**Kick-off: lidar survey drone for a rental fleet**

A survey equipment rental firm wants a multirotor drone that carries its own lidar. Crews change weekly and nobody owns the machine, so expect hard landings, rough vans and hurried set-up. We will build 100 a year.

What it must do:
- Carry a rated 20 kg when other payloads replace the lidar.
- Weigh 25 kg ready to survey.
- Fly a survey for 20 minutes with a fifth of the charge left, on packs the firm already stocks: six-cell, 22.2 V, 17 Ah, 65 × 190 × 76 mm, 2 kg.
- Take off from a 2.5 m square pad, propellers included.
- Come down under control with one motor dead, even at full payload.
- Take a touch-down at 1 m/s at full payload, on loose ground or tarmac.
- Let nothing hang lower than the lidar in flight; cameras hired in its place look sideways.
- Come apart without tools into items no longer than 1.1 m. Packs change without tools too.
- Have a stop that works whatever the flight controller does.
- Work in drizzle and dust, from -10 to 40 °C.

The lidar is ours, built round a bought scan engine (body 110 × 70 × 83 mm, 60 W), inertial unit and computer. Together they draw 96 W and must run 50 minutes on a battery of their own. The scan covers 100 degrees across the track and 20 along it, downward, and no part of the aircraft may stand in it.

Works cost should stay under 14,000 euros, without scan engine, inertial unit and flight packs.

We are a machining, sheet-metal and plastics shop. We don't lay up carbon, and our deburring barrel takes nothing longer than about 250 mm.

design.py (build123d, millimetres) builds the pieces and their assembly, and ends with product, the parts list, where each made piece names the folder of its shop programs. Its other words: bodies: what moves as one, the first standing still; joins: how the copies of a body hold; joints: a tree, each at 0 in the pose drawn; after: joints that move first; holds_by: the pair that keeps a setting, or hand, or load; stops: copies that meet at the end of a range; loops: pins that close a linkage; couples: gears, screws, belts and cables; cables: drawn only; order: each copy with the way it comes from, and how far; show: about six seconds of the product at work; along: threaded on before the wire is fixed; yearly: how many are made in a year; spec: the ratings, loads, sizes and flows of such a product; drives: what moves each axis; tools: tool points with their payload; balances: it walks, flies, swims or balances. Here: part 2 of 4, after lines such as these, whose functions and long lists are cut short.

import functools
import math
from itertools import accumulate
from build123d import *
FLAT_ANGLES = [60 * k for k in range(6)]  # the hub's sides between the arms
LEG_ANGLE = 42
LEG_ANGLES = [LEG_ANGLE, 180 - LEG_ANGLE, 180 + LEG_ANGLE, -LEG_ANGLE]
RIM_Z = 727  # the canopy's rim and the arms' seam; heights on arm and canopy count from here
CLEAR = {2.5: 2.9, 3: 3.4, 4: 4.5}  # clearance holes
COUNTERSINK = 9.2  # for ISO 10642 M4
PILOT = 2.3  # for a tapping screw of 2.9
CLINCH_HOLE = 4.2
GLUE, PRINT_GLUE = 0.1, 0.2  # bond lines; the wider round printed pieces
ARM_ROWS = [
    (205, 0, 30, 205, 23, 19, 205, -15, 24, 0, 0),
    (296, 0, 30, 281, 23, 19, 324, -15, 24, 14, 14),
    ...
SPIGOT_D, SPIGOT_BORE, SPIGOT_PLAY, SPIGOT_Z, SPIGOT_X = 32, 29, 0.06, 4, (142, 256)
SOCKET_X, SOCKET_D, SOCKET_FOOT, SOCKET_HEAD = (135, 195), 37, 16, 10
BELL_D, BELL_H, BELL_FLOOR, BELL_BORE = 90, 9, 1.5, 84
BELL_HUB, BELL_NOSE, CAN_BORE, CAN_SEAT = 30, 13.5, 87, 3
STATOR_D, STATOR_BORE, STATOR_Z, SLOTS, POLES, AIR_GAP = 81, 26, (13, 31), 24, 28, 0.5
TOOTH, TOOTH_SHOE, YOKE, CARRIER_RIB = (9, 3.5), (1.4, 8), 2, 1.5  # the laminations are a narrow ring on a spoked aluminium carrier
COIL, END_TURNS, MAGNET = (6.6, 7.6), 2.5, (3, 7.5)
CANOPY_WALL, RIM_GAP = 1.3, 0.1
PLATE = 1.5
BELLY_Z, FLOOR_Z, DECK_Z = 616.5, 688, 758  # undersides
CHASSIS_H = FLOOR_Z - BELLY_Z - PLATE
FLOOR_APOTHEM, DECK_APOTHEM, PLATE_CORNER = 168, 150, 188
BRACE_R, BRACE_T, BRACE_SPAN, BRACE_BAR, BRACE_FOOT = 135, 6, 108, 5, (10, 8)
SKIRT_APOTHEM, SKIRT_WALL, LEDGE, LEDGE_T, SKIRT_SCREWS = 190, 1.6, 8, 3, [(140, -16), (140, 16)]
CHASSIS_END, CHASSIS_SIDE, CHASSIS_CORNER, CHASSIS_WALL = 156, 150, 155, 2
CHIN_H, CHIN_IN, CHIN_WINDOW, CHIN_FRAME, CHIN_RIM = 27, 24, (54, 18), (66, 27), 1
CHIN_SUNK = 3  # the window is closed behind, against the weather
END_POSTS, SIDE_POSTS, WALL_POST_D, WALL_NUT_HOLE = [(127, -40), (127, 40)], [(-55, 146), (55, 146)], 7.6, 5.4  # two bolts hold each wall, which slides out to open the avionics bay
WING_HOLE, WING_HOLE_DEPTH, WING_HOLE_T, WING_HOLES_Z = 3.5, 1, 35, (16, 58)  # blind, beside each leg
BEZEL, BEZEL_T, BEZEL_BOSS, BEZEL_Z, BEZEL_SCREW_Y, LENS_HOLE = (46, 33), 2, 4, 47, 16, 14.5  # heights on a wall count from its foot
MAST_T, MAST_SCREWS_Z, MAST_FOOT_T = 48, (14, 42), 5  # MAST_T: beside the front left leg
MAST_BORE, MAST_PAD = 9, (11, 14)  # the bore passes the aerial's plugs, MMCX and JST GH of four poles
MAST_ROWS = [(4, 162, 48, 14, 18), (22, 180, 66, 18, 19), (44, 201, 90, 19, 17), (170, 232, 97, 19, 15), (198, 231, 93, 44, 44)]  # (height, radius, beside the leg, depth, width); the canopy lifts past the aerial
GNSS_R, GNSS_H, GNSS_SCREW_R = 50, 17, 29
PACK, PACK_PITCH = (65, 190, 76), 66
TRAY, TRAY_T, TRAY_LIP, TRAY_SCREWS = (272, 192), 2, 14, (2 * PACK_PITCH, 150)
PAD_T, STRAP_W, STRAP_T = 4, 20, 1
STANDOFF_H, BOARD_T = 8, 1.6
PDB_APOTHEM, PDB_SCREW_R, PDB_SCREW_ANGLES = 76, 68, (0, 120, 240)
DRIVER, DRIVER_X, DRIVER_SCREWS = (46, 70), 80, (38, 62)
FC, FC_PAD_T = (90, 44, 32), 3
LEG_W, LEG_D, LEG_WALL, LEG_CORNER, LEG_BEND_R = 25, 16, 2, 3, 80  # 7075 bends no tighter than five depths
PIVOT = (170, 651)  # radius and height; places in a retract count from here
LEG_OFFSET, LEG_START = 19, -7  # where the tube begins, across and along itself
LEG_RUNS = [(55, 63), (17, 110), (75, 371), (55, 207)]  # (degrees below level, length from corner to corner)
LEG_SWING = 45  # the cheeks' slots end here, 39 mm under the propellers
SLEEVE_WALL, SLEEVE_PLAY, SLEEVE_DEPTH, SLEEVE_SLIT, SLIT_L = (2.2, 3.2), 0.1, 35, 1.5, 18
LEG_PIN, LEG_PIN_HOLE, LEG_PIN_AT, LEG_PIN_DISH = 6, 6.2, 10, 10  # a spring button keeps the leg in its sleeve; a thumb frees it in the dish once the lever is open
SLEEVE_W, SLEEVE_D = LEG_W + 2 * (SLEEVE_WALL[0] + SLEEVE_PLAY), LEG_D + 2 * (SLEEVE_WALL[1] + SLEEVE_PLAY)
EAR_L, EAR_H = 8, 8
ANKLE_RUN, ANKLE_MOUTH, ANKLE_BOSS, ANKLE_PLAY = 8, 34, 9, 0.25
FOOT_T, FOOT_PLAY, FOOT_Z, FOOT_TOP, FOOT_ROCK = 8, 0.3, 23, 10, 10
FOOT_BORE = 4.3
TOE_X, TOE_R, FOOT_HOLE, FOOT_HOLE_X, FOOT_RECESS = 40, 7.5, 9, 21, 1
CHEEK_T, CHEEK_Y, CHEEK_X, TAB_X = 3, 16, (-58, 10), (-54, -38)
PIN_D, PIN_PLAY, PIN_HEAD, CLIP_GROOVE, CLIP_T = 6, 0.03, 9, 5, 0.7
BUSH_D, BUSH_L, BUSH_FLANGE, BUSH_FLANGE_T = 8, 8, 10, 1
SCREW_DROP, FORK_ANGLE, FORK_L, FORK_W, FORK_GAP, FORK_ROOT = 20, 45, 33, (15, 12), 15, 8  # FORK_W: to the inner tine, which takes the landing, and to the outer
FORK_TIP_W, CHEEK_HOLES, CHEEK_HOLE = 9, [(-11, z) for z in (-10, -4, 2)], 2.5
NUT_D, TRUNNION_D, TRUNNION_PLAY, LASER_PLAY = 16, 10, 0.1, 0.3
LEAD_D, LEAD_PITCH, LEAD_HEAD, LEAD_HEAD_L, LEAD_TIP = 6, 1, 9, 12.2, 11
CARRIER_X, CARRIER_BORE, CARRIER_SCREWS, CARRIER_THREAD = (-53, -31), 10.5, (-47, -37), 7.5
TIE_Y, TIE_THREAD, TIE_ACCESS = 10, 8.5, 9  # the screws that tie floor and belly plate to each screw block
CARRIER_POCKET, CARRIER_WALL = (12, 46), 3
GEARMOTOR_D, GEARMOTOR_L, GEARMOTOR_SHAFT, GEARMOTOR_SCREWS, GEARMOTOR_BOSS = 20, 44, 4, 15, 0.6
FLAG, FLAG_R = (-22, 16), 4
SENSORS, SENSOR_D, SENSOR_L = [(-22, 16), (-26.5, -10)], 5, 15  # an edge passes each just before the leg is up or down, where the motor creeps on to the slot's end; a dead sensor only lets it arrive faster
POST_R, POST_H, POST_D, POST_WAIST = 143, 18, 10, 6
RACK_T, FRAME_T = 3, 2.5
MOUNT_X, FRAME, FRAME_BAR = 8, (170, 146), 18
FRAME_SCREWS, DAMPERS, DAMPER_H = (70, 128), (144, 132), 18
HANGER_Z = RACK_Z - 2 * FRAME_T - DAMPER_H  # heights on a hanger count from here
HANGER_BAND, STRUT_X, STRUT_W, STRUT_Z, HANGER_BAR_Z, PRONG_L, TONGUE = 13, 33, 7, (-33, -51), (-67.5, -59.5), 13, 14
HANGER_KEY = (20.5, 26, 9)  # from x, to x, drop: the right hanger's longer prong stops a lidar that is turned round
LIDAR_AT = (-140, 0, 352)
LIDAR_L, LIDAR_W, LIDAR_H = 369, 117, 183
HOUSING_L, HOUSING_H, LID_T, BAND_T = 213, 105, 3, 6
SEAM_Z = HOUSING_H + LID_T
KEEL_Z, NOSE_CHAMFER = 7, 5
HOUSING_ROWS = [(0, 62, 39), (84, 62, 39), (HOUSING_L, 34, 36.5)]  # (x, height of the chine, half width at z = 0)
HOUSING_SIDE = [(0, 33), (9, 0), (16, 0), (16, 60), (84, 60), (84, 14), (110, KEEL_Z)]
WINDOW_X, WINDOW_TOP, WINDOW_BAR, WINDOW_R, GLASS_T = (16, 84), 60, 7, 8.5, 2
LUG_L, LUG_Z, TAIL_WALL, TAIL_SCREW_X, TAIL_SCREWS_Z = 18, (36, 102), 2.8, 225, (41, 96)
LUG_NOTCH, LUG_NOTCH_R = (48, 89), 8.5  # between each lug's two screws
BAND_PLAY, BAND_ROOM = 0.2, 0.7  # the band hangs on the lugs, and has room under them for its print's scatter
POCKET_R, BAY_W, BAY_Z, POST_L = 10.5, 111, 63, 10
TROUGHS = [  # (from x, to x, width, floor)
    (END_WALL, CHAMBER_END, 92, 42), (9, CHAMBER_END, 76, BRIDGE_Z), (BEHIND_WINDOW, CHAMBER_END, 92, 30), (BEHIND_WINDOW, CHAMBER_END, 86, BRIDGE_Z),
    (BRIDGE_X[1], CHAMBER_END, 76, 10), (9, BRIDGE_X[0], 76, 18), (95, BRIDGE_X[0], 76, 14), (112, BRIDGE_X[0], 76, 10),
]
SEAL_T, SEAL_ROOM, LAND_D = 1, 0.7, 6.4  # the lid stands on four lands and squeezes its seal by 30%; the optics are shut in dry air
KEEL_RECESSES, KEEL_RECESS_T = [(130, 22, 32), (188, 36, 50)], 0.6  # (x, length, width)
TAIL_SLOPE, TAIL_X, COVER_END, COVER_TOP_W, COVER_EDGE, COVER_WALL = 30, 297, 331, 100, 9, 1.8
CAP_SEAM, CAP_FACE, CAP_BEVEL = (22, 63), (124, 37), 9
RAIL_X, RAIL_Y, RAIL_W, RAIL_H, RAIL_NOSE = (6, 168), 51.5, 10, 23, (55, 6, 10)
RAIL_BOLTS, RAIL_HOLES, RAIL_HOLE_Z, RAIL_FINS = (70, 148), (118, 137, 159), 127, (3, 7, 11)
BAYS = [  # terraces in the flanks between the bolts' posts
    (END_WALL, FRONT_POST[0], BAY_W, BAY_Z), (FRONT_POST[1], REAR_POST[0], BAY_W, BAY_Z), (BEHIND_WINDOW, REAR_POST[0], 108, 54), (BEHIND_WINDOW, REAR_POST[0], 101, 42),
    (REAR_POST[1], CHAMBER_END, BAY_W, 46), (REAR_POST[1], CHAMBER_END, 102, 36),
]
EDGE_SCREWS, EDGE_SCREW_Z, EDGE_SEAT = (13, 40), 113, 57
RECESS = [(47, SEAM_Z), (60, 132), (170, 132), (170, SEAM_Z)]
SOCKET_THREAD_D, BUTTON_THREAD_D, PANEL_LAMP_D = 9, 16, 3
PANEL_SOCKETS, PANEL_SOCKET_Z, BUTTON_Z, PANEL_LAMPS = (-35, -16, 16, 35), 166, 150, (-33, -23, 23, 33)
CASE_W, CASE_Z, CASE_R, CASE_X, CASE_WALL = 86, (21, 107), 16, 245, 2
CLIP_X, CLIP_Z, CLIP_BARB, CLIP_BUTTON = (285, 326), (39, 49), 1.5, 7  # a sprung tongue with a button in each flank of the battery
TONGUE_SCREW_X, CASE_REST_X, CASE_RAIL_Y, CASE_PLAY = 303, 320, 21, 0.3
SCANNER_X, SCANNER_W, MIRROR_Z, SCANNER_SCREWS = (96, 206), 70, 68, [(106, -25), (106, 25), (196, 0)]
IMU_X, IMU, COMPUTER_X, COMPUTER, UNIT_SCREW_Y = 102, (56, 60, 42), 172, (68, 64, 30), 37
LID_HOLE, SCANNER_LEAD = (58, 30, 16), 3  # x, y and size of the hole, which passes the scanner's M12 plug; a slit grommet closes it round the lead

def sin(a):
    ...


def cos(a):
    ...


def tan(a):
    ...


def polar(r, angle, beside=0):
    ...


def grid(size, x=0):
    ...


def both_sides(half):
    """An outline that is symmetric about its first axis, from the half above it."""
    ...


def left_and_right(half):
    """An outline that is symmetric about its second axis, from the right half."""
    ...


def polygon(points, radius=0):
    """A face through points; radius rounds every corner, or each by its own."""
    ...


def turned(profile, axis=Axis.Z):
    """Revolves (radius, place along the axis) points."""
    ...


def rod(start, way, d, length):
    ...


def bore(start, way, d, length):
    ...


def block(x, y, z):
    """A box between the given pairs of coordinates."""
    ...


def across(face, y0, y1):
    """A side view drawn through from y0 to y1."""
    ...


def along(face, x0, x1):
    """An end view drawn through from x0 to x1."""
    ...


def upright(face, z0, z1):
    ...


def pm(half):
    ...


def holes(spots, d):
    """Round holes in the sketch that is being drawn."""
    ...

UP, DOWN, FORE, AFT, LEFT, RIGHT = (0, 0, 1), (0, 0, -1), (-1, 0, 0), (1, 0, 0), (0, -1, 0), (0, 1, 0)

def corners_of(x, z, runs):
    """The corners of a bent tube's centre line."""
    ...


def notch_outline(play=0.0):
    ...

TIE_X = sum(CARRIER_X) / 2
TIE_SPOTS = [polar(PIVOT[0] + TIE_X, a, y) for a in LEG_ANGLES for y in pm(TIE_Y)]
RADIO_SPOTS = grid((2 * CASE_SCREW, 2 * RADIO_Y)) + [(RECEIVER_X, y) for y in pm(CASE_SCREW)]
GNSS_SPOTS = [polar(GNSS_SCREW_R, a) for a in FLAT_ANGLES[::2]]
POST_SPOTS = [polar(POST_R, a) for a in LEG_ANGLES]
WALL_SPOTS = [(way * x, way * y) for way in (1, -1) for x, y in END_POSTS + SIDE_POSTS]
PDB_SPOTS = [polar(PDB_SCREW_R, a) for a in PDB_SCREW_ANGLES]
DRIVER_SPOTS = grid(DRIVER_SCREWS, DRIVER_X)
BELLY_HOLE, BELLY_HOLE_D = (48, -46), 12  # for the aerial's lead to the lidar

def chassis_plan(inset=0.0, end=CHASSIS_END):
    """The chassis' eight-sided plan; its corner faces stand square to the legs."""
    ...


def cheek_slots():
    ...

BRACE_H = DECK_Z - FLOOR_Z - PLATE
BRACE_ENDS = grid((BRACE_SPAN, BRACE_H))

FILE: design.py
def brace_outline():
    """Two bars that aim at the screws, with a foot at each end."""
    slope = math.degrees(math.atan2(BRACE_H, BRACE_SPAN))
    with BuildSketch() as cross:
        for angle in pm(slope):
            Rectangle(math.hypot(BRACE_SPAN, BRACE_H), BRACE_BAR, rotation=angle)
        with GridLocations(BRACE_SPAN, BRACE_H - BRACE_FOOT[1], 2, 2):
            Rectangle(*BRACE_FOOT)
        Rectangle(2 * BRACE_SPAN, BRACE_H, mode=Mode.INTERSECT)
        fillet([v for v in cross.vertices() if math.hypot(v.X, v.Y) < 2 * BRACE_BAR], BRACE_BAR)
    return cross.face()


def make_hub_brace():
    with BuildPart() as brace:
        extrude(brace_outline(), BRACE_T / 2, both=True)
        for x, y in BRACE_ENDS:
            bore((x, y, 0), (0, -y, 0), 3, BRACE_FOOT[1])
    return brace.part


def make_belly_plate():
    with BuildPart() as belly:
        with BuildSketch():
            add(polygon(chassis_plan(0, CHASSIS_END - CHIN_IN), 3))
            holes(TIE_SPOTS + WALL_SPOTS, CLEAR[4])
            holes(RADIO_SPOTS, CLEAR[3])
            holes(POST_SPOTS + DRIVER_SPOTS, CLINCH_HOLE)
            holes([BELLY_HOLE], BELLY_HOLE_D)
            cheek_slots()
        extrude(amount=PLATE)
    return belly.part


def make_skirt():
    """One of six panels from the floor up to the canopy's rim; two gussets lead the pull of a catch to its screws."""
    foot, h, top, wall = FLOOR_APOTHEM - 1, RIM_Z - FLOOR_Z - PLATE - RIM_GAP, SKIRT_APOTHEM, SKIRT_WALL / cos(35)
    side = [(foot - 6, 0), (foot, 0), (top, h - LEDGE_T), (top, h), (top - LEDGE, h), (top - LEDGE, h - LEDGE_T), (top - wall, h - LEDGE_T), (foot - wall + 1.3, 2), (foot - 6, 2)]
    with BuildPart() as skirt:
        add(across(polygon(side), -110, 110))
        for way in (1, -1):
            with Locations(Rot(0, 0, 30 * way)):
                add(block((0, 260), sorted((-way * (SOCKET_FOOT / 2 + 1), way * 60)), (0, h)), mode=Mode.SUBTRACT)
                add(block((0, 260), pm(ARM_ROWS[0][2] + 1), (h + ARM_ROWS[0][7] - 4, h)), mode=Mode.SUBTRACT)
        for x, y in SKIRT_SCREWS:
            add(block((x - 7, foot - 5), (y - 4, y + 4), (0, 2)))
            add(across(polygon([(x - 7, 0), (foot - 1, 0), (top - 1, h - LEDGE_T), (top - LEDGE, h - LEDGE_T), (x, 11), (x - 7, 4)]), y - 1, y + 1))
            add(rod((x, y, 0), UP, 8, 11))
            bore((x, y, 0), UP, PILOT, 10)
    return skirt.part


def chassis_body(inset):
    end, drop = CHASSIS_END - inset, 0.4 * inset
    side = left_and_right([(end - CHIN_IN - drop, 0), (end, CHIN_H + drop), (end, CHASSIS_H)])
    return upright(polygon(chassis_plan(inset)), 0, CHASSIS_H) & across(polygon(side), *pm(CHASSIS_END))


@functools.cache
def chassis_ring():
    """The chassis' wall all round, parted by the four retracts."""
    with BuildPart() as ring:
        add(chassis_body(0))
        add(chassis_body(CHASSIS_WALL), mode=Mode.SUBTRACT)
        for a in LEG_ANGLES:
            with Locations(Rot(0, 0, a)):
                half, z = CHEEK_Y + CHEEK_T + 0.3, CHASSIS_H / 2
                add(block((100, 170), pm(half), (0, CHASSIS_H)), mode=Mode.SUBTRACT)
                add(along(polygon(left_and_right([(half, z - 29), (half + 14, z - 15), (half + 14, z + 15), (half, z + 29)])), CHASSIS_CORNER - 0.8, 170), mode=Mode.SUBTRACT)
                for t in pm(WING_HOLE_T):
                    for z in WING_HOLES_Z:
                        bore((CHASSIS_CORNER, t, z), FORE, WING_HOLE, WING_HOLE_DEPTH)
    return ring.part


def wall_posts(spots):
    for x, y in spots:
        add(rod((x, y, 0), UP, WALL_POST_D, CHASSIS_H))
        bore((x, y, 0), UP, CLEAR[4], CHASSIS_H)


def bezel_outline():
    w, h = BEZEL[0] / 2, BEZEL[1] / 2
    return polygon(both_sides(left_and_right([(w, h - 9), (w - 9, h)])), 2)


BEZEL_FACE = CHASSIS_END + BEZEL_BOSS


def make_end_wall():
    slope = math.degrees(math.atan2(CHIN_IN, CHIN_H))
    chin = Plane((CHASSIS_END - CHIN_IN / 2, 0, CHIN_H / 2), RIGHT, (cos(slope), 0, -sin(slope)))
    with BuildPart() as wall:
        add(chassis_ring().solids().sort_by(Axis.X)[-1])
        for x, y in END_POSTS:
            add(chassis_body(1) & block((x, CHASSIS_END), (y - 0.8, y + 0.8), (0, CHASSIS_H)))
        wall_posts(END_POSTS)
        with BuildSketch(chin):
            RectangleRounded(*CHIN_FRAME, 3)
        extrude(amount=CHIN_RIM, both=True)
        with BuildSketch(chin):
            RectangleRounded(*(side + 2 * CHASSIS_WALL for side in CHIN_WINDOW), 2 + CHASSIS_WALL)
        extrude(amount=-CHIN_SUNK - CHASSIS_WALL / 2)
        with BuildSketch(chin):
            RectangleRounded(*CHIN_WINDOW, 2)
        extrude(amount=CHIN_SUNK, both=True, mode=Mode.SUBTRACT)
        add(along(Pos(0, BEZEL_Z) * bezel_outline(), CHASSIS_END, BEZEL_FACE))
        for y, d in ((0, LENS_HOLE), *((y, CLEAR[3]) for y in pm(BEZEL_SCREW_Y))):
            bore((BEZEL_FACE, y, BEZEL_Z), FORE, d, BEZEL_BOSS + CHASSIS_WALL)
    return wall.part


MAST_HOLE_Z = sum(MAST_SCREWS_Z) / 2


def make_side_wall():
    """The wing beside the leg has a pad for an aerial's mast; on the right a plug closes its bore."""
    deep, wide = MAST_PAD
    with BuildPart() as wall:
        add(chassis_ring().solids().sort_by(Axis.Y)[-1])
        wall_posts(SIDE_POSTS)
        with Locations(Rot(0, 0, LEG_ANGLE)):
            add(block((CHASSIS_CORNER - deep, CHASSIS_CORNER - 1), (MAST_T - wide / 2, MAST_T + wide / 2), (MAST_SCREWS_Z[0] - 6, MAST_SCREWS_Z[1] + 6)))
            for z in MAST_SCREWS_Z:
                bore((CHASSIS_CORNER, MAST_T, z), FORE, PILOT, 9)
            bore((CHASSIS_CORNER, MAST_T, MAST_HOLE_Z), FORE, MAST_BORE, deep)
    return wall.part


def make_bezel():
    with BuildPart() as bezel:
        with BuildSketch():
            add(bezel_outline())
            holes([(0, 0)], LENS_HOLE)
            holes([(y, 0) for y in pm(BEZEL_SCREW_Y)], CLEAR[3])
        extrude(amount=BEZEL_T)
    return bezel.part


def make_mast():
    """Hollow post for the lidar's satellite aerial, in the frame of the leg beside it."""
    def post(wall):
        sections = [polygon(both_sides(left_and_right([(d / 2 - wall, w / 4 - wall / 2), (d / 4 - wall / 2, w / 2 - wall)]))).outer_wire().moved(Pos(r, t, z)) for z, r, t, d, w in MAST_ROWS]
        return Solid.make_loft(sections[1:] if wall else sections, ruled=True)

    top, r, t = MAST_ROWS[-1][:3]
    face = CHASSIS_CORNER + MAST_FOOT_T
    with BuildPart() as mast:
        add(post(0))
        add(along(polygon(left_and_right([(7, 4), (7, MAST_SCREWS_Z[1] + 7)]), 4).moved(Pos(MAST_T, 0)), CHASSIS_CORNER, face))
        with BuildSketch(Plane((r, t, top - 2))):
            RegularPolygon(GNSS_R - 14, 6)
            holes(GNSS_SPOTS, CLEAR[3])
        extrude(amount=2)
        start, knee = Vector(CHASSIS_CORNER - 6, MAST_T - 4, MAST_HOLE_Z), Vector(*MAST_ROWS[1][1:3], MAST_HOLE_Z - 1)
        add(rod(start, knee - start, MAST_BORE + 4, (knee - start).length + 3))
        add(post(2.4), mode=Mode.SUBTRACT)
        bore(start, knee - start, MAST_BORE, (knee - start).length + 4)
        add(block((100, CHASSIS_CORNER), (0, 120), (0, CHASSIS_H)), mode=Mode.SUBTRACT)
        for z in MAST_SCREWS_Z:
            bore((CHASSIS_CORNER, MAST_T, z), AFT, CLEAR[3], MAST_FOOT_T)
            bore((face, MAST_T, z), AFT, 6.4, 20)
    return mast.part


def tray_plan():
    """The tray's bottom with a window under each pack, long enough for its two lips."""
    with BuildSketch() as plan:
        Rectangle(2 * TRAY[0], TRAY[1])
        holes(grid(TRAY_SCREWS), CLEAR[3])
        with GridLocations(PACK_PITCH, 0, 4, 1):
            RectangleRounded(44, TRAY[1] - 36, 10, mode=Mode.SUBTRACT)
    return plan.face()


def make_tray():
    x, t = TRAY[0] / 2, TRAY_T
    section = left_and_right([(x, 0), (x, TRAY_LIP), (x - t, TRAY_LIP), (x - t, t)])
    with BuildPart() as tray:
        add(across(polygon(section, [2 * t, 0, 0, t, t, 0, 0, 2 * t]), *pm(TRAY[1] / 2)))
        add(upright(tray_plan(), 0, TRAY_LIP), mode=Mode.INTERSECT)
    return tray.part


def make_pack_pad():
    with BuildPart() as pad:
        with BuildSketch():
            RectangleRounded(4 * PACK_PITCH, PACK[1], 4)
            holes(grid(TRAY_SCREWS), 8)
        extrude(amount=PAD_T)
    return pad.part


def make_controller_pad():
    with BuildPart() as pad:
        with BuildSketch():
            RectangleRounded(*FC[:2], 4)
        extrude(amount=FC_PAD_T)
    return pad.part


def make_power_board():
    with BuildPart() as board:
        with BuildSketch():
            RegularPolygon(PDB_APOTHEM, 6, major_radius=False)
            holes(PDB_SPOTS, 3.2)
        extrude(amount=BOARD_T)
    return board.part


def make_retract_board():
    with BuildPart() as board:
        with BuildSketch():
            Rectangle(*DRIVER)
            holes(grid(DRIVER_SCREWS), 3.2)
        extrude(amount=BOARD_T)
    return board.part


# ---------------------------------------------------------------- retract, leg and foot

LEG_SLOPE = LEG_RUNS[0][0]
NUT_X = (-SCREW_DROP * tan(FORK_ANGLE), SCREW_DROP * tan(LEG_SWING - FORK_ANGLE))  # leg down, leg up
CHEEK_Z = (BELLY_Z + PLATE - PIVOT[1], FLOOR_Z - PIVOT[1])
MOUTH = LEG_START + SLEEVE_DEPTH
CLAMP = (MOUTH - EAR_L / 2, LEG_OFFSET + SLEEVE_D / 2 + EAR_H / 2 - 0.5)
SAW_D, SAW_AT = 40, (MOUTH + 10.8, CLAMP[1] - 1)  # the slitting saw that parts the clamp's collar
COLLAR_CUT = LEG_OFFSET - LEG_D / 2 + LEG_CORNER  # a cut down to here frees the collar from the sleeve, which stays closed and takes the landing
FORK_TURN = LEG_SLOPE - FORK_ANGLE - 90  # the fork's direction in the hinge block


def make_cheek():
    (x0, x1), (low, top), tab = CHEEK_X, CHEEK_Z, PLATE - 0.1
    wall = CHASSIS_CORNER - PIVOT[0]
    outline = [(x0, low), (TAB_X[0], low), (TAB_X[0], low - tab), (TAB_X[1], low - tab), (TAB_X[1], low), (wall + 4, low), (wall + 8, low + 3), (x1, low + 3), (x1, 5), (wall + 6, 24), (wall + 6, top), (TAB_X[1], top), (TAB_X[1], top + tab), (TAB_X[0], top + tab), (TAB_X[0], top), (x0, top)]
    with BuildPart() as cheek:
        with BuildSketch():
            add(polygon(outline, [0] * 7 + [5, 9, 6] + [0] * 6))
            holes([(0, 0)], PIN_D)
            holes([(x, -SCREW_DROP) for x in CARRIER_SCREWS], CLEAR[4])
            holes(SENSORS, SENSOR_D)
            holes(CHEEK_HOLES, CHEEK_HOLE)
            with Locations((sum(NUT_X) / 2, -SCREW_DROP)):
                SlotCenterToCenter(NUT_X[1] - NUT_X[0] - LASER_PLAY + 0.05, TRUNNION_D + LASER_PLAY, mode=Mode.SUBTRACT)
            add(polygon([(x0 + 7, -8), (-31, -4), (-31, top - 8), (x0 + 7, top - 8)], 4), mode=Mode.SUBTRACT)
        extrude(amount=CHEEK_T)
    return cheek.part


def hinge_profile():
    """The hinge block from the side: x along the leg, y out from the pivot."""
    def fork(r, beside):
        return polar(r, FORK_TURN, beside)

    inner, outer, back, slot = LEG_OFFSET - SLEEVE_D / 2, LEG_OFFSET + SLEEVE_D / 2, LEG_START - 3, (TRUNNION_D + TRUNNION_PLAY) / 2
    ear, (flag_x, flag_y) = outer + EAR_H - 0.5, FLAG
    corners = [
        ((MOUTH, inner), 0), ((MOUTH, ear), 3), ((MOUTH - EAR_L, ear), 3), ((MOUTH - EAR_L, outer), 3.2), ((back, outer), 3), ((flag_x - FLAG_R, flag_y + 3), 3), ((flag_x - FLAG_R, flag_y - FLAG_R), 3),
        (fork(-8, -FORK_W[0]), 6), (fork(SCREW_DROP, -FORK_W[0]), 20), (fork(FORK_L, -FORK_TIP_W), 2), (fork(FORK_L, -slot), 0.8), (fork(SCREW_DROP - slot - 0.2, -slot), slot - 0.1),
        (fork(SCREW_DROP - slot - 0.2, slot), slot - 0.1), (fork(FORK_L, slot), 0.8), (fork(FORK_L, FORK_TIP_W), 2), (fork(SCREW_DROP, FORK_W[1]), 20), (fork(-3, FORK_W[1]), 6),
    ]
    return polygon([c for c, _ in corners], [r for _, r in corners])


def leg_section(play):
    half = (LEG_W / 2 + play, LEG_D / 2 + play)
    return polygon(grid((2 * half[0], 2 * half[1]))[:2] + grid((2 * half[0], 2 * half[1]))[:1:-1], LEG_CORNER + play)


def make_hinge_block():
    half = SLEEVE_W / 2
    with BuildPart() as hinge:
        add(across(hinge_profile(), -half, half))
        add(block((-40, 40), pm(FORK_GAP / 2), (-40, -FORK_ROOT)), mode=Mode.SUBTRACT)
        add(along(Pos(0, LEG_OFFSET) * leg_section(SLEEVE_PLAY), LEG_START, MOUTH), mode=Mode.SUBTRACT)
        bore((SAW_AT[0], -SLEEVE_SLIT / 2, SAW_AT[1]), RIGHT, SAW_D, SLEEVE_SLIT)
        add(block((MOUTH - EAR_L - SLEEVE_SLIT, MOUTH - EAR_L), pm(half), (COLLAR_CUT, 60)), mode=Mode.SUBTRACT)
        bore((0, -half, 0), RIGHT, BUSH_D, SLEEVE_W)
        with Locations((LEG_START + LEG_PIN_AT, 0, LEG_OFFSET + SLEEVE_D / 2)):
            CounterSinkHole(LEG_PIN_HOLE / 2, LEG_PIN_DISH / 2, SLEEVE_D / 2, counter_sink_angle=90)
        bore((CLAMP[0], half, CLAMP[1]), LEFT, CLEAR[3], half)
        bore((CLAMP[0], -half, CLAMP[1]), RIGHT, 3, half)
    return hinge.part


PIN_GRIP = 2 * (CHEEK_Y + CHEEK_T) + 0.1

def pin_profile():
    r, groove, end = (PIN_D - PIN_PLAY) / 2, PIN_GRIP + CLIP_T + 0.1, PIN_GRIP + 3
    return [(0, -1.5), (PIN_HEAD / 2, -1.5), (PIN_HEAD / 2, 0), (r, 0), (r, PIN_GRIP), (CLIP_GROOVE / 2, PIN_GRIP), (CLIP_GROOVE / 2, groove), (r, groove), (r, end - 0.5), (r - 0.5, end), (0, end)]


def make_pivot_pin():
    with BuildPart() as pin:
        turned(pin_profile())
    return pin.part


def nut_profile():
    r, pin, body, end = NUT_D / 2, TRUNNION_D / 2, FORK_GAP / 2 - 0.2, CHEEK_Y + CHEEK_T - 0.2
    half = [(0, end), (pin - 0.4, end), (pin, end - 0.4), (pin, body), (r, body)]
    return both_sides(half)


def make_crossbar():
    """The lead screw's nut, with a trunnion for each prong and cheek."""
    with BuildPart() as nut:
        turned(nut_profile())
        bore((-NUT_D, 0, 0), AFT, LEAD_D, 2 * NUT_D)
    return nut.part


LEAD_SHOULDER = CARRIER_X[1] - BUSH_L - 0.1
LEAD_BACK = LEAD_SHOULDER - LEAD_HEAD_L
GRUB_X, SHAFT_SOCKET, LEAD_THREAD = LEAD_BACK + 4, 9, CARRIER_X[1] + 2


def lead_profile():
    head, journal, r = LEAD_HEAD / 2, (LEAD_D - PIN_PLAY) / 2, LEAD_D / 2
    return [(0, LEAD_BACK), (head - 0.3, LEAD_BACK), (head, LEAD_BACK + 0.3), (head, LEAD_SHOULDER), (journal, LEAD_SHOULDER), (journal, LEAD_TIP - 0.8), (r - 0.8, LEAD_TIP), (0, LEAD_TIP)]


def make_lead_screw():
    with BuildPart() as screw:
        turned(lead_profile(), Axis.X)
        bore((LEAD_BACK, 0, 0), AFT, GEARMOTOR_SHAFT, SHAFT_SOCKET)
        bore((GRUB_X, 0, 0), UP, 3, LEAD_HEAD)
    return screw.part


CARRIER_Z = [z + SCREW_DROP for z in CHEEK_Z]  # from the lead screw's axis


def carrier_pocket():
    return polygon(left_and_right([(CHEEK_Y - CARRIER_WALL, z) for z in CARRIER_POCKET]), 5.5)


def make_screw_block():
    """Stands between belly plate and floor and ties them; holds the cheeks apart, the lead screw's bush and the gear motor."""
    x0, x1 = CARRIER_X
    with BuildPart() as carrier:
        add(block(CARRIER_X, pm(CHEEK_Y), CARRIER_Z))
        add(along(carrier_pocket(), x0, x1 - CARRIER_WALL), mode=Mode.SUBTRACT)
        bore((x0, 0, 0), AFT, BUSH_D, x1 - x0)
        bore((x0, 0, 0), AFT, CARRIER_BORE, x1 - x0 - BUSH_L + BUSH_FLANGE_T)
        for z in pm(GEARMOTOR_SCREWS / 2):
            bore((x0, 0, z), AFT, CLEAR[2.5], x1 - x0)
        for way in (1, -1):
            for x in CARRIER_SCREWS:
                bore((x, way * CHEEK_Y, 0), (0, -way, 0), 4, CARRIER_THREAD)
            for z, inward in zip(CARRIER_Z, (UP, DOWN)):
                bore((TIE_X, way * TIE_Y, z), inward, 4, TIE_THREAD)
    return carrier.part


def leg_corners():
    """From the pivot."""
    return corners_of(*polar(LEG_START, -LEG_SLOPE, LEG_OFFSET), LEG_RUNS)


LEG_PIN_SEAT = Rot(0, LEG_SLOPE, 0) * Pos(LEG_START + LEG_PIN_AT, 0, LEG_OFFSET)  # on the tube's centre line: x down the leg, z outward


def make_leg():
    corners = leg_corners()
    with BuildPart() as leg:
        with BuildLine():
            FilletPolyline(*corners, radius=LEG_BEND_R)
        with BuildSketch(Plane(corners[0], RIGHT, corners[1] - corners[0])):
            RectangleRounded(LEG_W, LEG_D, LEG_CORNER)
            RectangleRounded(LEG_W - 2 * LEG_WALL, LEG_D - 2 * LEG_WALL, LEG_CORNER - LEG_WALL, mode=Mode.SUBTRACT)
        sweep()
        add(LEG_PIN_SEAT * rod((0, 0, 0), UP, LEG_PIN_HOLE, LEG_D), mode=Mode.SUBTRACT)
    return leg.part


SHIN = LEG_RUNS[-1][0]
ANKLE_AT = Vector(leg_corners()[-1].X + ANKLE_RUN * cos(SHIN), 0, FOOT_Z - PIVOT[1])  # the foot's bolt
LEG_END = Pos(leg_corners()[-1] - ANKLE_AT) * Rot(0, SHIN + 180, 0) * Rot(180, 0, 0)  # in the ankle: x up the leg, z outward
ANKLE_CLAMP = (ANKLE_MOUTH - EAR_L / 2, SLEEVE_D / 2 + EAR_H / 2 - 0.5)


def make_ankle():
    half, deep = SLEEVE_W / 2, SLEEVE_D / 2
    knee = (LEG_END * Pos(-ANKLE_RUN, 0, 0)).position.Z
    mitre = deep * tan((90 - SHIN) / 2)
    mouth = [(LEG_END * Pos(ANKLE_MOUTH, 0, z)).position for z in (deep, -deep)]
    roof = (FOOT_TOP + half * sin(FOOT_ROCK)) / cos(FOOT_ROCK)
    with BuildPart() as ankle:
        add(across(polygon([(-deep, -ANKLE_BOSS), (deep, -ANKLE_BOSS), (deep, knee + mitre), *((p.X, p.Z) for p in mouth), (-deep, knee - mitre)]), -half, half))
        with BuildSketch(Plane.YZ):
            add(polygon(left_and_right([(half, -3), (half, 90)])))
            Circle(ANKLE_BOSS)
        extrude(amount=60, both=True, mode=Mode.INTERSECT)
        add(block(pm(FOOT_T / 2 + FOOT_PLAY), pm(half), (-ANKLE_BOSS, roof)), mode=Mode.SUBTRACT)
        add(block((deep - 1.5, deep), pm(half - 6), (ANKLE_BOSS - 2, knee - 2)), mode=Mode.SUBTRACT)
        bore((-deep, 0, 0), AFT, FOOT_BORE, SLEEVE_D)
        with Locations(LEG_END):
            ear = [(ANKLE_MOUTH - EAR_L, 0), (ANKLE_MOUTH, 0), (ANKLE_MOUTH, deep + EAR_H - 0.5), (ANKLE_MOUTH - EAR_L, deep + EAR_H - 0.5)]
            add(across(polygon(ear, [0, 0, 3, 3]), -half, half))
            add(along(leg_section(ANKLE_PLAY), 0, ANKLE_MOUTH), mode=Mode.SUBTRACT)
            add(block((ANKLE_MOUTH - SLIT_L, ANKLE_MOUTH), pm(SLEEVE_SLIT / 2), (0, 30)), mode=Mode.SUBTRACT)
            bore((ANKLE_CLAMP[0], -half, ANKLE_CLAMP[1]), RIGHT, CLEAR[3], SLEEVE_W)
            bore((ANKLE_CLAMP[0], half, ANKLE_CLAMP[1]), LEFT, 4, 5)
    return ankle.part


TOE = (TOE_X, TOE_R - FOOT_Z)
FOOT_HOLES = [(x, -1) for x in pm(FOOT_HOLE_X)]


def toe_pad_outline():
    """A rubber heel under the toe's tip, keyed round its bead."""
    with BuildSketch() as pad:
        Circle(TOE_R)
        add(polygon([(0, 0), polar(20, 110), polar(20, 150), polar(20, 195)]), mode=Mode.SUBTRACT)
        Circle(TOE_R - 3.5, mode=Mode.SUBTRACT)
    return pad.face()


def make_toe_pad():
    with BuildPart() as pad:
        extrude(toe_pad_outline(), FOOT_T / 2, both=True)
    return pad.part


def toe_panels():
    """A sunk panel along each toe."""
    return [polygon([(way * x, z) for x, z in ((15, 6.5), (15, -5), (25, -7.5), (35, -13), (36, -9), (28.5, 0), (18, 7))], 1) for way in (1, -1)]


def make_foot():
    """Its rubber tips grip the ground and keep the leg from splaying, so it is bent and twisted out of its plane too."""
    x, z = TOE
    half = [(SLEEVE_W / 2 - 4, -7), (FOOT_HOLE_X + 3, -10), (x - 4, z - 5.5), (x, z), (x - 1, z + 7), (FOOT_HOLE_X + 9, 1), (FOOT_HOLE_X - 3, FOOT_TOP)]
    with BuildPart() as foot:
        with BuildSketch():
            add(polygon(left_and_right(half), [12, 12, 0, 0, 0, 20, 5, 5, 20, 0, 0, 0, 12, 12]))
            with Locations(TOE, (-x, z)):
                Circle(TOE_R - 0.5)
            add(Pos(*TOE) * toe_pad_outline(), mode=Mode.SUBTRACT)
            add(mirror(Pos(*TOE) * toe_pad_outline(), Plane.YZ, mode=Mode.PRIVATE), mode=Mode.SUBTRACT)
            holes([(0, 0)], FOOT_BORE)
            holes(FOOT_HOLES, FOOT_HOLE)
        extrude(amount=FOOT_T / 2, both=True)
        for face in pm(FOOT_T / 2):
            with BuildSketch(Plane.XY.offset(face)):
                add(toe_panels())
            extrude(amount=FOOT_RECESS, both=True, mode=Mode.SUBTRACT)
    return foot.part


# ---------------------------------------------------------------- damped mount

RAIL_FACE = RAIL_Y + RAIL_W / 2
MOUNT_U = MOUNT_X - LIDAR_AT[0]  # the mount's middle, from the lidar's nose
BAR_Z = [HANGER_Z + z - LIDAR_AT[2] for z in HANGER_BAR_Z]  # the hanger's cross bar, in the lidar's heights


def post_profile():
    r, waist, hole = POST_D / 2, POST_WAIST / 2, 1.6
    return [(hole, 0), (r, 0), (r, 1.5), (waist, 1.5), (waist, POST_H - 1.5), (r, POST_H - 1.5), (r, POST_H), (hole, POST_H)]


def make_post():
    with BuildPart() as post:
        turned(post_profile())
    return post.part


def make_rack():
    """The aircraft's payload frame, under the four posts."""
    x, y = POST_SPOTS[0]
    quarter = [(x - 4, y - 22), (x + 11, y + 1), (x + 1, y + 11), (x - 30, y - 16)]
    with BuildPart() as rack:
        with BuildSketch():
            add(polygon(both_sides(left_and_right(quarter)), [10, 5, 5, 10, 10, 5, 5, 10] * 2))
            RectangleRounded(2 * x - 36, FRAME[1] - 2 * FRAME_BAR, 14, mode=Mode.SUBTRACT)
            holes(POST_SPOTS, CLEAR[3])
            holes(grid(FRAME_SCREWS, MOUNT_X), CLEAR[4])
            holes(grid(DAMPERS, MOUNT_X), 9)
        extrude(amount=RACK_T)
    return rack.part


def make_mount_frame():
    """One above the dampers and one below."""
    with BuildPart() as frame:
        with BuildSketch():
            RectangleRounded(*FRAME, 5)
            RectangleRounded(FRAME[0] - 24, FRAME[1] - 2 * FRAME_BAR, 12, mode=Mode.SUBTRACT)
            holes(grid(DAMPERS) + grid(FRAME_SCREWS), CLEAR[4])
        extrude(amount=FRAME_T)
    return frame.part


def hanger_face(keyed):
    """The hanger's web from the side."""
    top, (bar, bar_top), band, out, (knee, shin) = FRAME[0] / 2 - 2, HANGER_BAR_Z, -HANGER_BAND, STRUT_X + STRUT_W / 2, STRUT_Z
    half = [(top, 0), (top, band), (out + 2, knee), (out + 2, shin), (TONGUE + 8, bar - PRONG_L), (TONGUE + 0.2, bar - PRONG_L), (TONGUE + 0.2, bar)]
    with BuildSketch() as web:
        add(polygon(left_and_right(half)))
        if keyed:
            x0, x1, drop = HANGER_KEY
            add(polygon([(x0, bar), (x0, bar - PRONG_L - drop), (x1, bar - PRONG_L - drop), (x1, bar)], [0, 2, 2, 0]))
        inner = out - STRUT_W
        add(polygon(left_and_right([(inner, band), (inner, shin), (TONGUE + 4, bar_top)]), 3), mode=Mode.SUBTRACT)
        for way in (1, -1):
            add(polygon([(way * out, band), (way * (top - 12), band), (way * out, knee + 4)], 2.5), mode=Mode.SUBTRACT)
    return web.face()


def hanger(keyed):
    t, y, edge, end = FRAME_T, RAIL_FACE, FRAME[1] / 2, HANGER_BAR_Z[0] - PRONG_L - HANGER_KEY[2]
    with BuildPart() as bracket:
        add(along(polygon([(edge, 0), (y, 0), (y, end), (y + t, end), (y + t, -t), (edge, -t)], [0, 2 * t, 0, 0, t, 0]), *pm(FRAME[0] / 2)))
        add(across(hanger_face(keyed), 0, FRAME[1]), mode=Mode.INTERSECT)
        for x in pm(DAMPERS[0] / 2):
            bore((x, DAMPERS[1] / 2, 0), DOWN, CLEAR[4], t)
    return bracket.part


def make_hanger():
    return hanger(False)


def make_keyed_hanger():
    return hanger(True)


def make_latch_plate():
    """Screwed to the lidar's rail; its tongue stands between the hanger's prongs."""
    low, shoulder = SEAM_Z + 5, BAR_Z[0] - PRONG_L - 0.3
    x0, x1 = RAIL_HOLES[0] - MOUNT_U - 8, RECESS[2][0] - MOUNT_U - 2
    outline = [(x0, low), (x1, low), (x1, shoulder), (TONGUE, shoulder), (TONGUE, BAR_Z[0]), (-TONGUE, BAR_Z[0]), (-TONGUE, shoulder), (x0 + 8, shoulder), (x0, shoulder - 8)]
    with BuildPart() as plate:
        with BuildSketch():
            add(polygon(outline, [2, 2, 1, 0, 1, 1, 0, 3, 3]))
            holes([(x - MOUNT_U, RAIL_HOLE_Z) for x in RAIL_HOLES], CLEAR[3])
        extrude(amount=FRAME_T)
    return plate.part


# ---------------------------------------------------------------- lidar

HALF = LIDAR_W / 2
BOLT_SPOTS = [(x, y) for y in pm(RAIL_Y) for x in RAIL_BOLTS]
UNIT_SPOTS = [(x, y) for x in (IMU_X, COMPUTER_X) for y in pm(UNIT_SCREW_Y)]
TAIL_FRONT, LUG_HALF = HOUSING_L + BAND_T, HALF - TAIL_WALL - 0.2
BOLT_THREAD, LUG_THREAD = 9.5, 8
FLANK_LEAN = (LIDAR_W - COVER_TOP_W) / 2 / (LIDAR_H - SEAM_Z)


def sloped(x, z):
    """Where a line that meets the keel at x, and leans as the tail does, reaches z."""
    return x - (z - KEEL_Z) * tan(TAIL_SLOPE)


def hull(row, inset=0.0, top=SEAM_Z, low=0.0):
    """The right half of the housing's section, from the keel up."""
    _, chine, foot = row
    lean = (HALF - foot) / chine
    shift = inset * math.hypot(1, lean)
    return [(foot + lean * (low + inset) - shift, low + inset), (HALF - inset, chine + (shift - inset) / lean), (HALF - inset, top)]


def lidar_plan(end):
    return polygon(both_sides([(0, HALF - NOSE_CHAMFER), (NOSE_CHAMFER, HALF), (end, HALF)]))


def housing_side():
    end = HOUSING_L + LUG_L
    corners = [(0, HOUSING_H), *HOUSING_SIDE, (HOUSING_L, KEEL_Z), (HOUSING_L, LUG_Z[0]), (end, LUG_Z[0]), (end, LUG_Z[1]), (HOUSING_L, LUG_Z[1]), (HOUSING_L, HOUSING_H)]
    return polygon(corners, [0, 0, 0, 0, WINDOW_R, WINDOW_R] + [0] * 8)


def housing_room(x0, x1, w):
    return polygon(both_sides([(x0, w / 2), (x1, w / 2)]), POCKET_R)


def housing_pockets():
    """The optical chamber: terraces of (outline, floor) that follow the sloping sides and leave 2.2 of wall at least."""
    return [(housing_room(x0, x1, w), z) for x0, x1, w, z in TROUGHS + BAYS]


def lug_gap():
    return housing_room(HOUSING_L, HOUSING_L + LUG_L + 2 * POCKET_R, TROUGHS[0][2])


def lug_notch():
    """From the side; it is open to the rear."""
    (low, top), end = LUG_NOTCH, HOUSING_L + LUG_L + 2 * POCKET_R
    return polygon([(HOUSING_L + 1, low), (end, low), (end, top), (HOUSING_L + 1, top)], LUG_NOTCH_R)


def keel_recesses():
    return [polygon(both_sides([(x - length / 2, w / 2), (x + length / 2, w / 2)]), 8) for x, length, w in KEEL_RECESSES]


def make_lidar_housing():
    sections = [Plane.YZ.offset(row[0]) * polygon(left_and_right(hull(row, top=HOUSING_H))).outer_wire() for row in HOUSING_ROWS]
    with BuildPart() as housing:
        add(Solid.make_loft(sections, ruled=True))
        add(block((HOUSING_L, HOUSING_L + LUG_L), pm(LUG_HALF), LUG_Z))
        add(across(housing_side(), *pm(LIDAR_W)), mode=Mode.INTERSECT)
        add(upright(lidar_plan(LIDAR_L), 0, HOUSING_H), mode=Mode.INTERSECT)
        for outline, floor in housing_pockets():
            add(upright(outline, floor, HOUSING_H), mode=Mode.SUBTRACT)
        add(upright(lug_gap(), 0, HOUSING_H), mode=Mode.SUBTRACT)
        add(across(lug_notch(), *pm(HALF)), mode=Mode.SUBTRACT)
        add(block((0, HOUSING_L), pm(HALF), (HOUSING_H - SEAL_ROOM, HOUSING_H)), mode=Mode.SUBTRACT)
        for outline in keel_recesses():
            add(upright(outline, 0, KEEL_Z + KEEL_RECESS_T), mode=Mode.SUBTRACT)
        for x, y in BOLT_SPOTS:
            add(rod((x, y, HOUSING_H), DOWN, LAND_D, SEAL_ROOM))
            bore((x, y, HOUSING_H), DOWN, 3, BOLT_THREAD)
        for z in TAIL_SCREWS_Z:
            for way in (1, -1):
                bore((TAIL_SCREW_X, way * LUG_HALF, z), (0, -way, 0), 3, LUG_THREAD)
    return housing.part


def make_lid_seal():
    """Closed-cell foam, drawn as cut."""
    with BuildPart() as seal:
        with BuildSketch():
            add(lidar_plan(HOUSING_L))
            for outline, _ in housing_pockets():
                add(outline, mode=Mode.SUBTRACT)
            holes(BOLT_SPOTS, LAND_D + 0.2)
        extrude(amount=SEAL_T)
    return seal.part


def window_side(inset):
    """The window from the side, inset from its notch; its lower edge climbs toward the tail."""
    (x0, x1), low = WINDOW_X, HOUSING_SIDE[5][1]
    top = WINDOW_TOP - inset
    return polygon([(x0 + inset, -20), (x1 - inset, -20), (x1 - inset, top), (x0 + inset, top)], [0, 0, *[max(WINDOW_R - inset, 3)] * 2]), polygon([(x0, 0), (x0 + WINDOW_BAR, 0), (x1 - WINDOW_BAR, low + 3), (x1, low), (x1, SEAM_Z), (x0, SEAM_Z)])


def window_shell(outer, inner):
    """What lies between two depths under the housing's skin, round the window."""
    def body(inset):
        side = window_side(0)[1].moved(Pos(0, inset))
        return along(polygon(left_and_right(hull(HOUSING_ROWS[0], inset, low=-10))), *WINDOW_X) & across(side, *pm(LIDAR_W))

    return body(outer) - body(inner)


def make_window_frame():
    with BuildPart() as frame:
        add(window_shell(0, 9))
        add(across(window_side(PRINT_GLUE)[0], *pm(LIDAR_W)), mode=Mode.INTERSECT)
        add(across(window_side(WINDOW_BAR)[0], *pm(LIDAR_W)), mode=Mode.SUBTRACT)
    return frame.part


def make_lidar_lid():
    """Closes the housing; the scanner hangs under it, the inertial unit and the computer stand on it."""
    with BuildPart() as lid:
        with BuildSketch():
            add(lidar_plan(HOUSING_L))
            holes(BOLT_SPOTS, CLEAR[3])
            holes(UNIT_SPOTS, 3)
            holes([LID_HOLE[:2]], LID_HOLE[2])
        extrude(amount=LID_T)
        with Locations(*((x, y, LID_T) for x, y in SCANNER_SCREWS)):
            CounterSinkHole(CLEAR[4] / 2, COUNTERSINK / 2, counter_sink_angle=90)
    return lid.part


def make_band():
    """The red frame between housing and tail."""
    lug = HALF - TAIL_WALL
    with BuildPart() as band:
        with BuildSketch():
            add(polygon(left_and_right(hull(HOUSING_ROWS[-1], low=KEEL_Z))))
            add(polygon(left_and_right([(30, KEEL_Z + 6), (42, LUG_Z[0] - BAND_ROOM), (lug, LUG_Z[0] - BAND_ROOM), (lug, LUG_Z[1] + BAND_PLAY)])), mode=Mode.SUBTRACT)
        extrude(amount=BAND_T)
    return band.part


def make_lidar_tail():
    """The battery slides on its two rails, between two guides, up to two stops."""
    side = [(TAIL_FRONT, KEEL_Z), (TAIL_X, KEEL_Z), (sloped(TAIL_X, SEAM_Z), SEAM_Z), (TAIL_FRONT, SEAM_Z)]
    with BuildPart() as tail:
        add(along(polygon(left_and_right(hull(HOUSING_ROWS[-1], low=KEEL_Z))), TAIL_FRONT, TAIL_X))
        add(along(polygon(left_and_right(hull(HOUSING_ROWS[-1], TAIL_WALL, SEAM_Z, KEEL_Z))), TAIL_FRONT, TAIL_X), mode=Mode.SUBTRACT)
        for way in (1, -1):
            add(block((CASE_X - 3, TAIL_X), (way * CASE_RAIL_Y - 1, way * CASE_RAIL_Y + 1), (KEEL_Z + 1, CASE_Z[0])))
            for x, y, half in (((CASE_X - 3, CASE_X), CASE_W / 2 - 3, 10), ((CASE_X, TAIL_X), CASE_W / 2 + CASE_PLAY, 1)):
                add(block(x, sorted((way * y, way * (HALF - 1))), (sum(CASE_Z) / 2 - half, sum(CASE_Z) / 2 + half)))
        add(across(polygon(side, [0, 0, 14, 0]), *pm(LIDAR_W)), mode=Mode.INTERSECT)
        add(block((TAIL_X - 5, TONGUE_SCREW_X + 5), pm(10), (KEEL_Z, KEEL_Z + TAIL_WALL)))
        bore((TONGUE_SCREW_X, 0, KEEL_Z), UP, CLEAR[3], TAIL_WALL)
        for z in TAIL_SCREWS_Z:
            bore((TAIL_SCREW_X, -HALF, z), RIGHT, CLEAR[3], LIDAR_W)
            for way in (1, -1):
                bore((TAIL_SCREW_X, way * HALF, z), (0, -way, 0), 6.2, 1.2)
    return tail.part


def cover_section(wall):
    """Cover and cap from the end, with the band that the cover carries down round the tail."""
    low = hull(HOUSING_ROWS[-1], wall, SEAM_Z, KEEL_Z)
    half = [*low, (COVER_TOP_W / 2 - wall * (1 - FLANK_LEAN), LIDAR_H - wall)]
    return polygon(left_and_right(half), [0, 0, 0, COVER_EDGE - wall, COVER_EDGE - wall, 0, 0, 0])


def edge_seats(x):
    """A pad and a sunk seat on each flank, for a screw into the rail."""
    for way in (1, -1):
        add(block((x - 4.8, x + 4.8), sorted((way * (RAIL_Y + RAIL_NOSE[1] / 2), way * EDGE_SEAT)), (SEAM_Z, EDGE_SCREW_Z + 4.8)))
        add(across(polygon(left_and_right([(3.5, SEAM_Z - 1), (3.5, EDGE_SCREW_Z + 3.5)]), [0, 3, 3, 0]).moved(Pos(x, 0)), way * EDGE_SEAT, way * LIDAR_W), mode=Mode.SUBTRACT)
    bore((x, -HALF, EDGE_SCREW_Z), RIGHT, CLEAR[3], LIDAR_W)


def on_panel(y, z):
    """A place on the cover's sloping rear panel, z out of it."""
    return Plane((sloped(COVER_END, z), y, z), RIGHT, (cos(TAIL_SLOPE), 0, sin(TAIL_SLOPE)))


def case_section(inset):
    return polygon(left_and_right([(CASE_W / 2 - inset, CASE_Z[0] + inset), (CASE_W / 2 - inset, CASE_Z[1] - inset)]), CASE_R - inset)


def make_lidar_cover():
    def body(wall):
        end, top = COVER_END - wall / cos(TAIL_SLOPE), LIDAR_H - wall
        side = polygon([(0, 0), (sloped(end, 0), 0), (sloped(end, top), top), (0, top)], [0, 0, 26 - wall, 0])
        return along(cover_section(wall), 0, LIDAR_L) & across(side, *pm(LIDAR_W))

    front = [(-1, -1), (sloped(TAIL_X + 0.2, -1), -1), (sloped(TAIL_X + 0.2, SEAM_Z), SEAM_Z), (CAP_SEAM[0], SEAM_Z), (CAP_SEAM[1], LIDAR_H), (CAP_SEAM[1], LIDAR_H + 1), (-1, LIDAR_H + 1)]
    with BuildPart() as cover:
        add(body(0))
        add(body(COVER_WALL), mode=Mode.SUBTRACT)
        add(block((TAIL_X + 1, CASE_REST_X), pm(14), (KEEL_Z, CASE_Z[0])))
        add(body(0), mode=Mode.INTERSECT)
        add(across(polygon(front, [0, 0, 13.8, 0, 0, 0, 0]), *pm(LIDAR_W)), mode=Mode.SUBTRACT)
        add(block((TAIL_X - 5, TONGUE_SCREW_X + 5.3), pm(10.3), (0, KEEL_Z + TAIL_WALL)), mode=Mode.SUBTRACT)
        bore((TONGUE_SCREW_X, 0, KEEL_Z), UP, PILOT, 12)
        add(along(case_section(-CASE_PLAY), CASE_X, LIDAR_L) & block((0, LIDAR_L), pm(HALF), (CASE_Z[0], LIDAR_H)), mode=Mode.SUBTRACT)
        add(across(polygon(RECESS, [0, 8, 8, 0]), *pm(LIDAR_W)), mode=Mode.SUBTRACT)
        edge_seats(EDGE_SCREWS[1])
        with BuildSketch(Plane.XZ):  # louvres in both flanks
            for x, z, count, pitch, length, lean in ((76, 157, 9, 2.6, 6, 60), (190, 170, 9, 2.6, 6, 60), (246, 116, 7, 4.6, 11, 120)):
                with Locations((x, z)), GridLocations(pitch, 0, count, 1):
                    SlotOverall(length, 0.45 * pitch, rotation=lean)
        extrude(amount=LIDAR_W, both=True, mode=Mode.SUBTRACT)
        with BuildSketch(on_panel(0, 117)):  # the fan's outlet
            with GridLocations(72, 0, 2, 1), GridLocations(4.4, 0, 7, 1):
                SlotOverall(12, 2.2, rotation=90)
        extrude(amount=-COVER_WALL - 0.5, mode=Mode.SUBTRACT)
        with BuildSketch(on_panel(0, BUTTON_Z)):  # a bead round the lamps on each side of the button
            with GridLocations(sum(PANEL_LAMPS[2:]), 0, 2, 1):
                SlotOverall(22, 10)
                SlotOverall(20, 8, mode=Mode.SUBTRACT)
        extrude(amount=0.6)
        for ys, z, d in ((PANEL_SOCKETS, PANEL_SOCKET_Z, SOCKET_THREAD_D), ((0,), BUTTON_Z, BUTTON_THREAD_D), (PANEL_LAMPS, BUTTON_Z, PANEL_LAMP_D)):
            for y in ys:
                add(on_panel(y, z) * rod((0, 0, -3), UP, d + 2 * PRINT_GLUE, 5), mode=Mode.SUBTRACT)
    return cover.part


def make_lidar_cap():
    (knee, top_x), seam = CAP_FACE, [x - 0.2 for x in CAP_SEAM]
    lean = math.degrees(math.atan2(top_x, LIDAR_H - knee))
    face = Plane((0, 0, knee), LEFT, (-cos(lean), 0, sin(lean)))

    def body(wall):
        shape = along(cover_section(wall), wall, LIDAR_L).split(face.offset(-wall), Keep.BOTTOM)
        for way in (1, -1):
            flank = Vector(0, way, FLANK_LEAN).normalized()
            bevel = Plane(Vector(0, way * (HALF - FLANK_LEAN * (knee - SEAM_Z) - CAP_BEVEL), knee), z_dir=flank + face.z_dir)
            corner = Plane((0, way * (HALF - NOSE_CHAMFER), 0), z_dir=(-1, way, 0))
            shape = shape.split(bevel.offset(-wall), Keep.BOTTOM).split(corner.offset(-wall), Keep.BOTTOM)
        return shape

    with BuildPart() as cap:
        add(body(0))
        add(body(COVER_WALL), mode=Mode.SUBTRACT)
        add(across(polygon([(-1, SEAM_Z), (seam[0], SEAM_Z), (seam[1], LIDAR_H), (seam[1], LIDAR_H + 1), (-1, LIDAR_H + 1)]), *pm(LIDAR_W)), mode=Mode.INTERSECT)
        extrude(face * polygon(left_and_right([(44, 4), (37, 64)]), 4), -0.6, mode=Mode.SUBTRACT)
        with BuildSketch(Plane.YZ):  # the air inlet
            with Locations((0, (SEAM_Z + knee) / 2)), GridLocations(4, 0, 19, 1):
                SlotOverall(9, 2, rotation=90)
        extrude(amount=COVER_WALL, mode=Mode.SUBTRACT)
        edge_seats(EDGE_SCREWS[0])
    return cap.part


FIN_SLOT, FIN_DEPTH, COUNTERBORE = 2, 1.5, (6, 3.2)


def rail_side():
    (x0, x1), (nose, _, nose_h) = RAIL_X, RAIL_NOSE
    return polygon([(x0, 0), (x1, 0), (x1, RAIL_H - 5), (x1 - 5, RAIL_H), (nose + 7, RAIL_H), (nose, nose_h), (x0, nose_h)], [0, 0, 0, 0, 0, 5.5, 0])


def make_rail():
    """Finned mounting rail on each flank; both faces are alike."""
    nose, nose_w, _ = RAIL_NOSE
    with BuildPart() as rail:
        add(across(rail_side(), *pm(RAIL_W / 2)))
        for way in (1, -1):
            add(block((0, nose), sorted((way * nose_w / 2, way * RAIL_W)), (0, RAIL_H)), mode=Mode.SUBTRACT)
            for z in RAIL_FINS:
                add(block((0, LIDAR_L), sorted((way * (RAIL_W / 2 - FIN_DEPTH), way * RAIL_W)), (z - FIN_SLOT / 2, z + FIN_SLOT / 2)), mode=Mode.SUBTRACT)
        for x, z in [(x, RAIL_HOLE_Z) for x in RAIL_HOLES] + [(x, EDGE_SCREW_Z) for x in EDGE_SCREWS]:
            bore((x, -RAIL_W, z - SEAM_Z), RIGHT, 3, 2 * RAIL_W)
        with Locations(*((x, 0, RAIL_H) for x in RAIL_BOLTS)):
            CounterBoreHole(CLEAR[3] / 2, COUNTERBORE[0] / 2, COUNTERBORE[1])
    return rail.part


def clip_barb(way):
    """Its square back lies behind the cover's sloping panel."""
    def section(z):
        x, y = sloped(COVER_END - COVER_WALL / cos(TAIL_SLOPE), z) - 0.2, CASE_W / 2
        return Wire.make_polygon([(x, way * (y - 1), z), (x, way * (y + CLIP_BARB), z), (x - 1, way * (y + CLIP_BARB), z), (x - 8, way * (y - 1), z)])

    return Solid.make_loft([section(z) for z in CLIP_Z], ruled=True)


def make_battery_case():
    """It clicks in behind the cover's rear panel, and comes out when both buttons are pressed."""
    def body(wall):
        end = LIDAR_L + (CASE_Z[0] - KEEL_Z) * tan(TAIL_SLOPE) - wall / cos(TAIL_SLOPE)
        side = [(CASE_X, 0), (sloped(end, 0), 0), (sloped(end, LIDAR_H), LIDAR_H), (CASE_X, LIDAR_H)]
        return along(case_section(wall), CASE_X, LIDAR_L + 9) & across(polygon(side), *pm(HALF))

    with BuildPart() as case:
        add(body(0))
        chamfer(case.faces().filter_by(GeomType.PLANE).sort_by(Axis.X)[-1].edges(), 1.2)
        add(body(CASE_WALL), mode=Mode.SUBTRACT)
        for y in pm(CASE_RAIL_Y):
            add(block((CASE_X + 2, CASE_REST_X), (y - 1.5, y + 1.5), (CASE_Z[0] + 1, CASE_Z[0] + 10)))
        (root, tip), (low, top) = CLIP_X, CLIP_Z
        add(block((root, tip + 1), pm(CASE_W), (low - 1, top + 1)) - block(CLIP_X, pm(CASE_W), CLIP_Z), mode=Mode.SUBTRACT)
        for way in (1, -1):
            add(clip_barb(way))
            add(rod((tip - 5, way * CASE_W / 2, (low + top) / 2), (0, way, 0), CLIP_BUTTON, 1))
    return case.part


# ---------------------------------------------------------------- bought parts


def unit(solids, less=()):
    """A bought part's outside."""
    with BuildPart() as part:
        for solid in solids:
            add(solid)
        for solid in less:
            add(solid, mode=Mode.SUBTRACT)
    return part.part


def spun(profile, axis=Axis.Z):
    with BuildPart() as part:
        turned(profile, axis)
    return part.part


def ring(inner, outer, z0, z1):
    return spun([(inner / 2, z0), (outer / 2, z0), (outer / 2, z1), (inner / 2, z1)])


def hexagon(flats, z0, z1):
    return upright(polygon([polar(flats / 2 / cos(30), a) for a in FLAT_ANGLES]), z0, z1)


def screw(name):
    """A standard screw by its name; its shank points to -z."""
    kind, size = name.split()
    d, length = map(float, size.lstrip("M").split("x"))
    head = {
        "ISO7380": [(0.95 * d, 0), (0.95 * d, 0.1 * d), (0.75 * d, 0.36 * d), (0.4 * d, 0.55 * d), (0, 0.55 * d)],
        "ISO4762": [(0.75 * d + 0.45, 0), (0.75 * d + 0.45, d), (0, d)],
        "TAPPING": [(2.75, 0), (2.75, 1.4), (1.8, 2.4), (0, 2.4)],
        "ISO10642": [(1.12 * d, 0), (0, 0)],
        "ISO4026": [(0, 0)],
    }[kind]
    neck = -0.62 * d if kind == "ISO10642" else 0
    return spun([(0, -length), (0.38 * d, -length), (d / 2, 0.12 * d - length), (d / 2, neck), *head])


def make_stator():
    (z0, z1), r = STATOR_Z, STATOR_D / 2
    root = r - TOOTH[0]
    with BuildPart() as stator:
        with BuildSketch(Plane.XY.offset(z0)):
            Circle(root)
            holes([(0, 0)], 2 * (root - YOKE))
            with PolarLocations(root + TOOTH[0] / 2 - 0.5, SLOTS):
                Rectangle(*TOOTH)
            with PolarLocations(r - 0.9, SLOTS):
                Rectangle(*TOOTH_SHOE)
            Circle(STATOR_BORE / 2 + CARRIER_RIB)
            with PolarLocations(0, 3):
                Rectangle(2 * root - YOKE, CARRIER_RIB)
            holes([(0, 0)], STATOR_BORE)
        extrude(amount=z1 - z0)
        with Locations((0, 0, (z0 + z1) / 2)), PolarLocations(root + COIL[0] / 2 + 0.5, SLOTS):
            Box(*COIL, z1 - z0 + 2 * END_TURNS)
    return stator.part

def make_magnet_ring():
    inner = STATOR_D / 2 + AIR_GAP
    with BuildPart() as rotor:
        add(ring(CAN_BORE, BELL_D, BELL_H, STATOR_Z[1] + 2))
        with Locations((0, 0, sum(STATOR_Z) / 2)), PolarLocations(inner + MAGNET[0] / 2, POLES):
            Box(*MAGNET, STATOR_Z[1] - STATOR_Z[0])
    return rotor.part


CONTACTS = [(y, 4) for y in pm(6)]
PLUG_L, RECEPTACLE_L = 14, 12


def make_plug():
    """Its lug lies in the spigot's notch; its pins are tapered."""
    pins = [solid for y, z in CONTACTS for solid in (rod((0, y, z), FORE, 4, 7), Solid.make_cone(2, 1, 2, Plane((-7, y, z), z_dir=FORE)))]
    return unit([rod((0, 0, 0), AFT, SPIGOT_BORE - GLUE, PLUG_L), across(notch_outline(0.05), 0, SPIGOT_BORE / 2 + 0.6), *pins, block((-6, 0), pm(6), (-9, -4))])
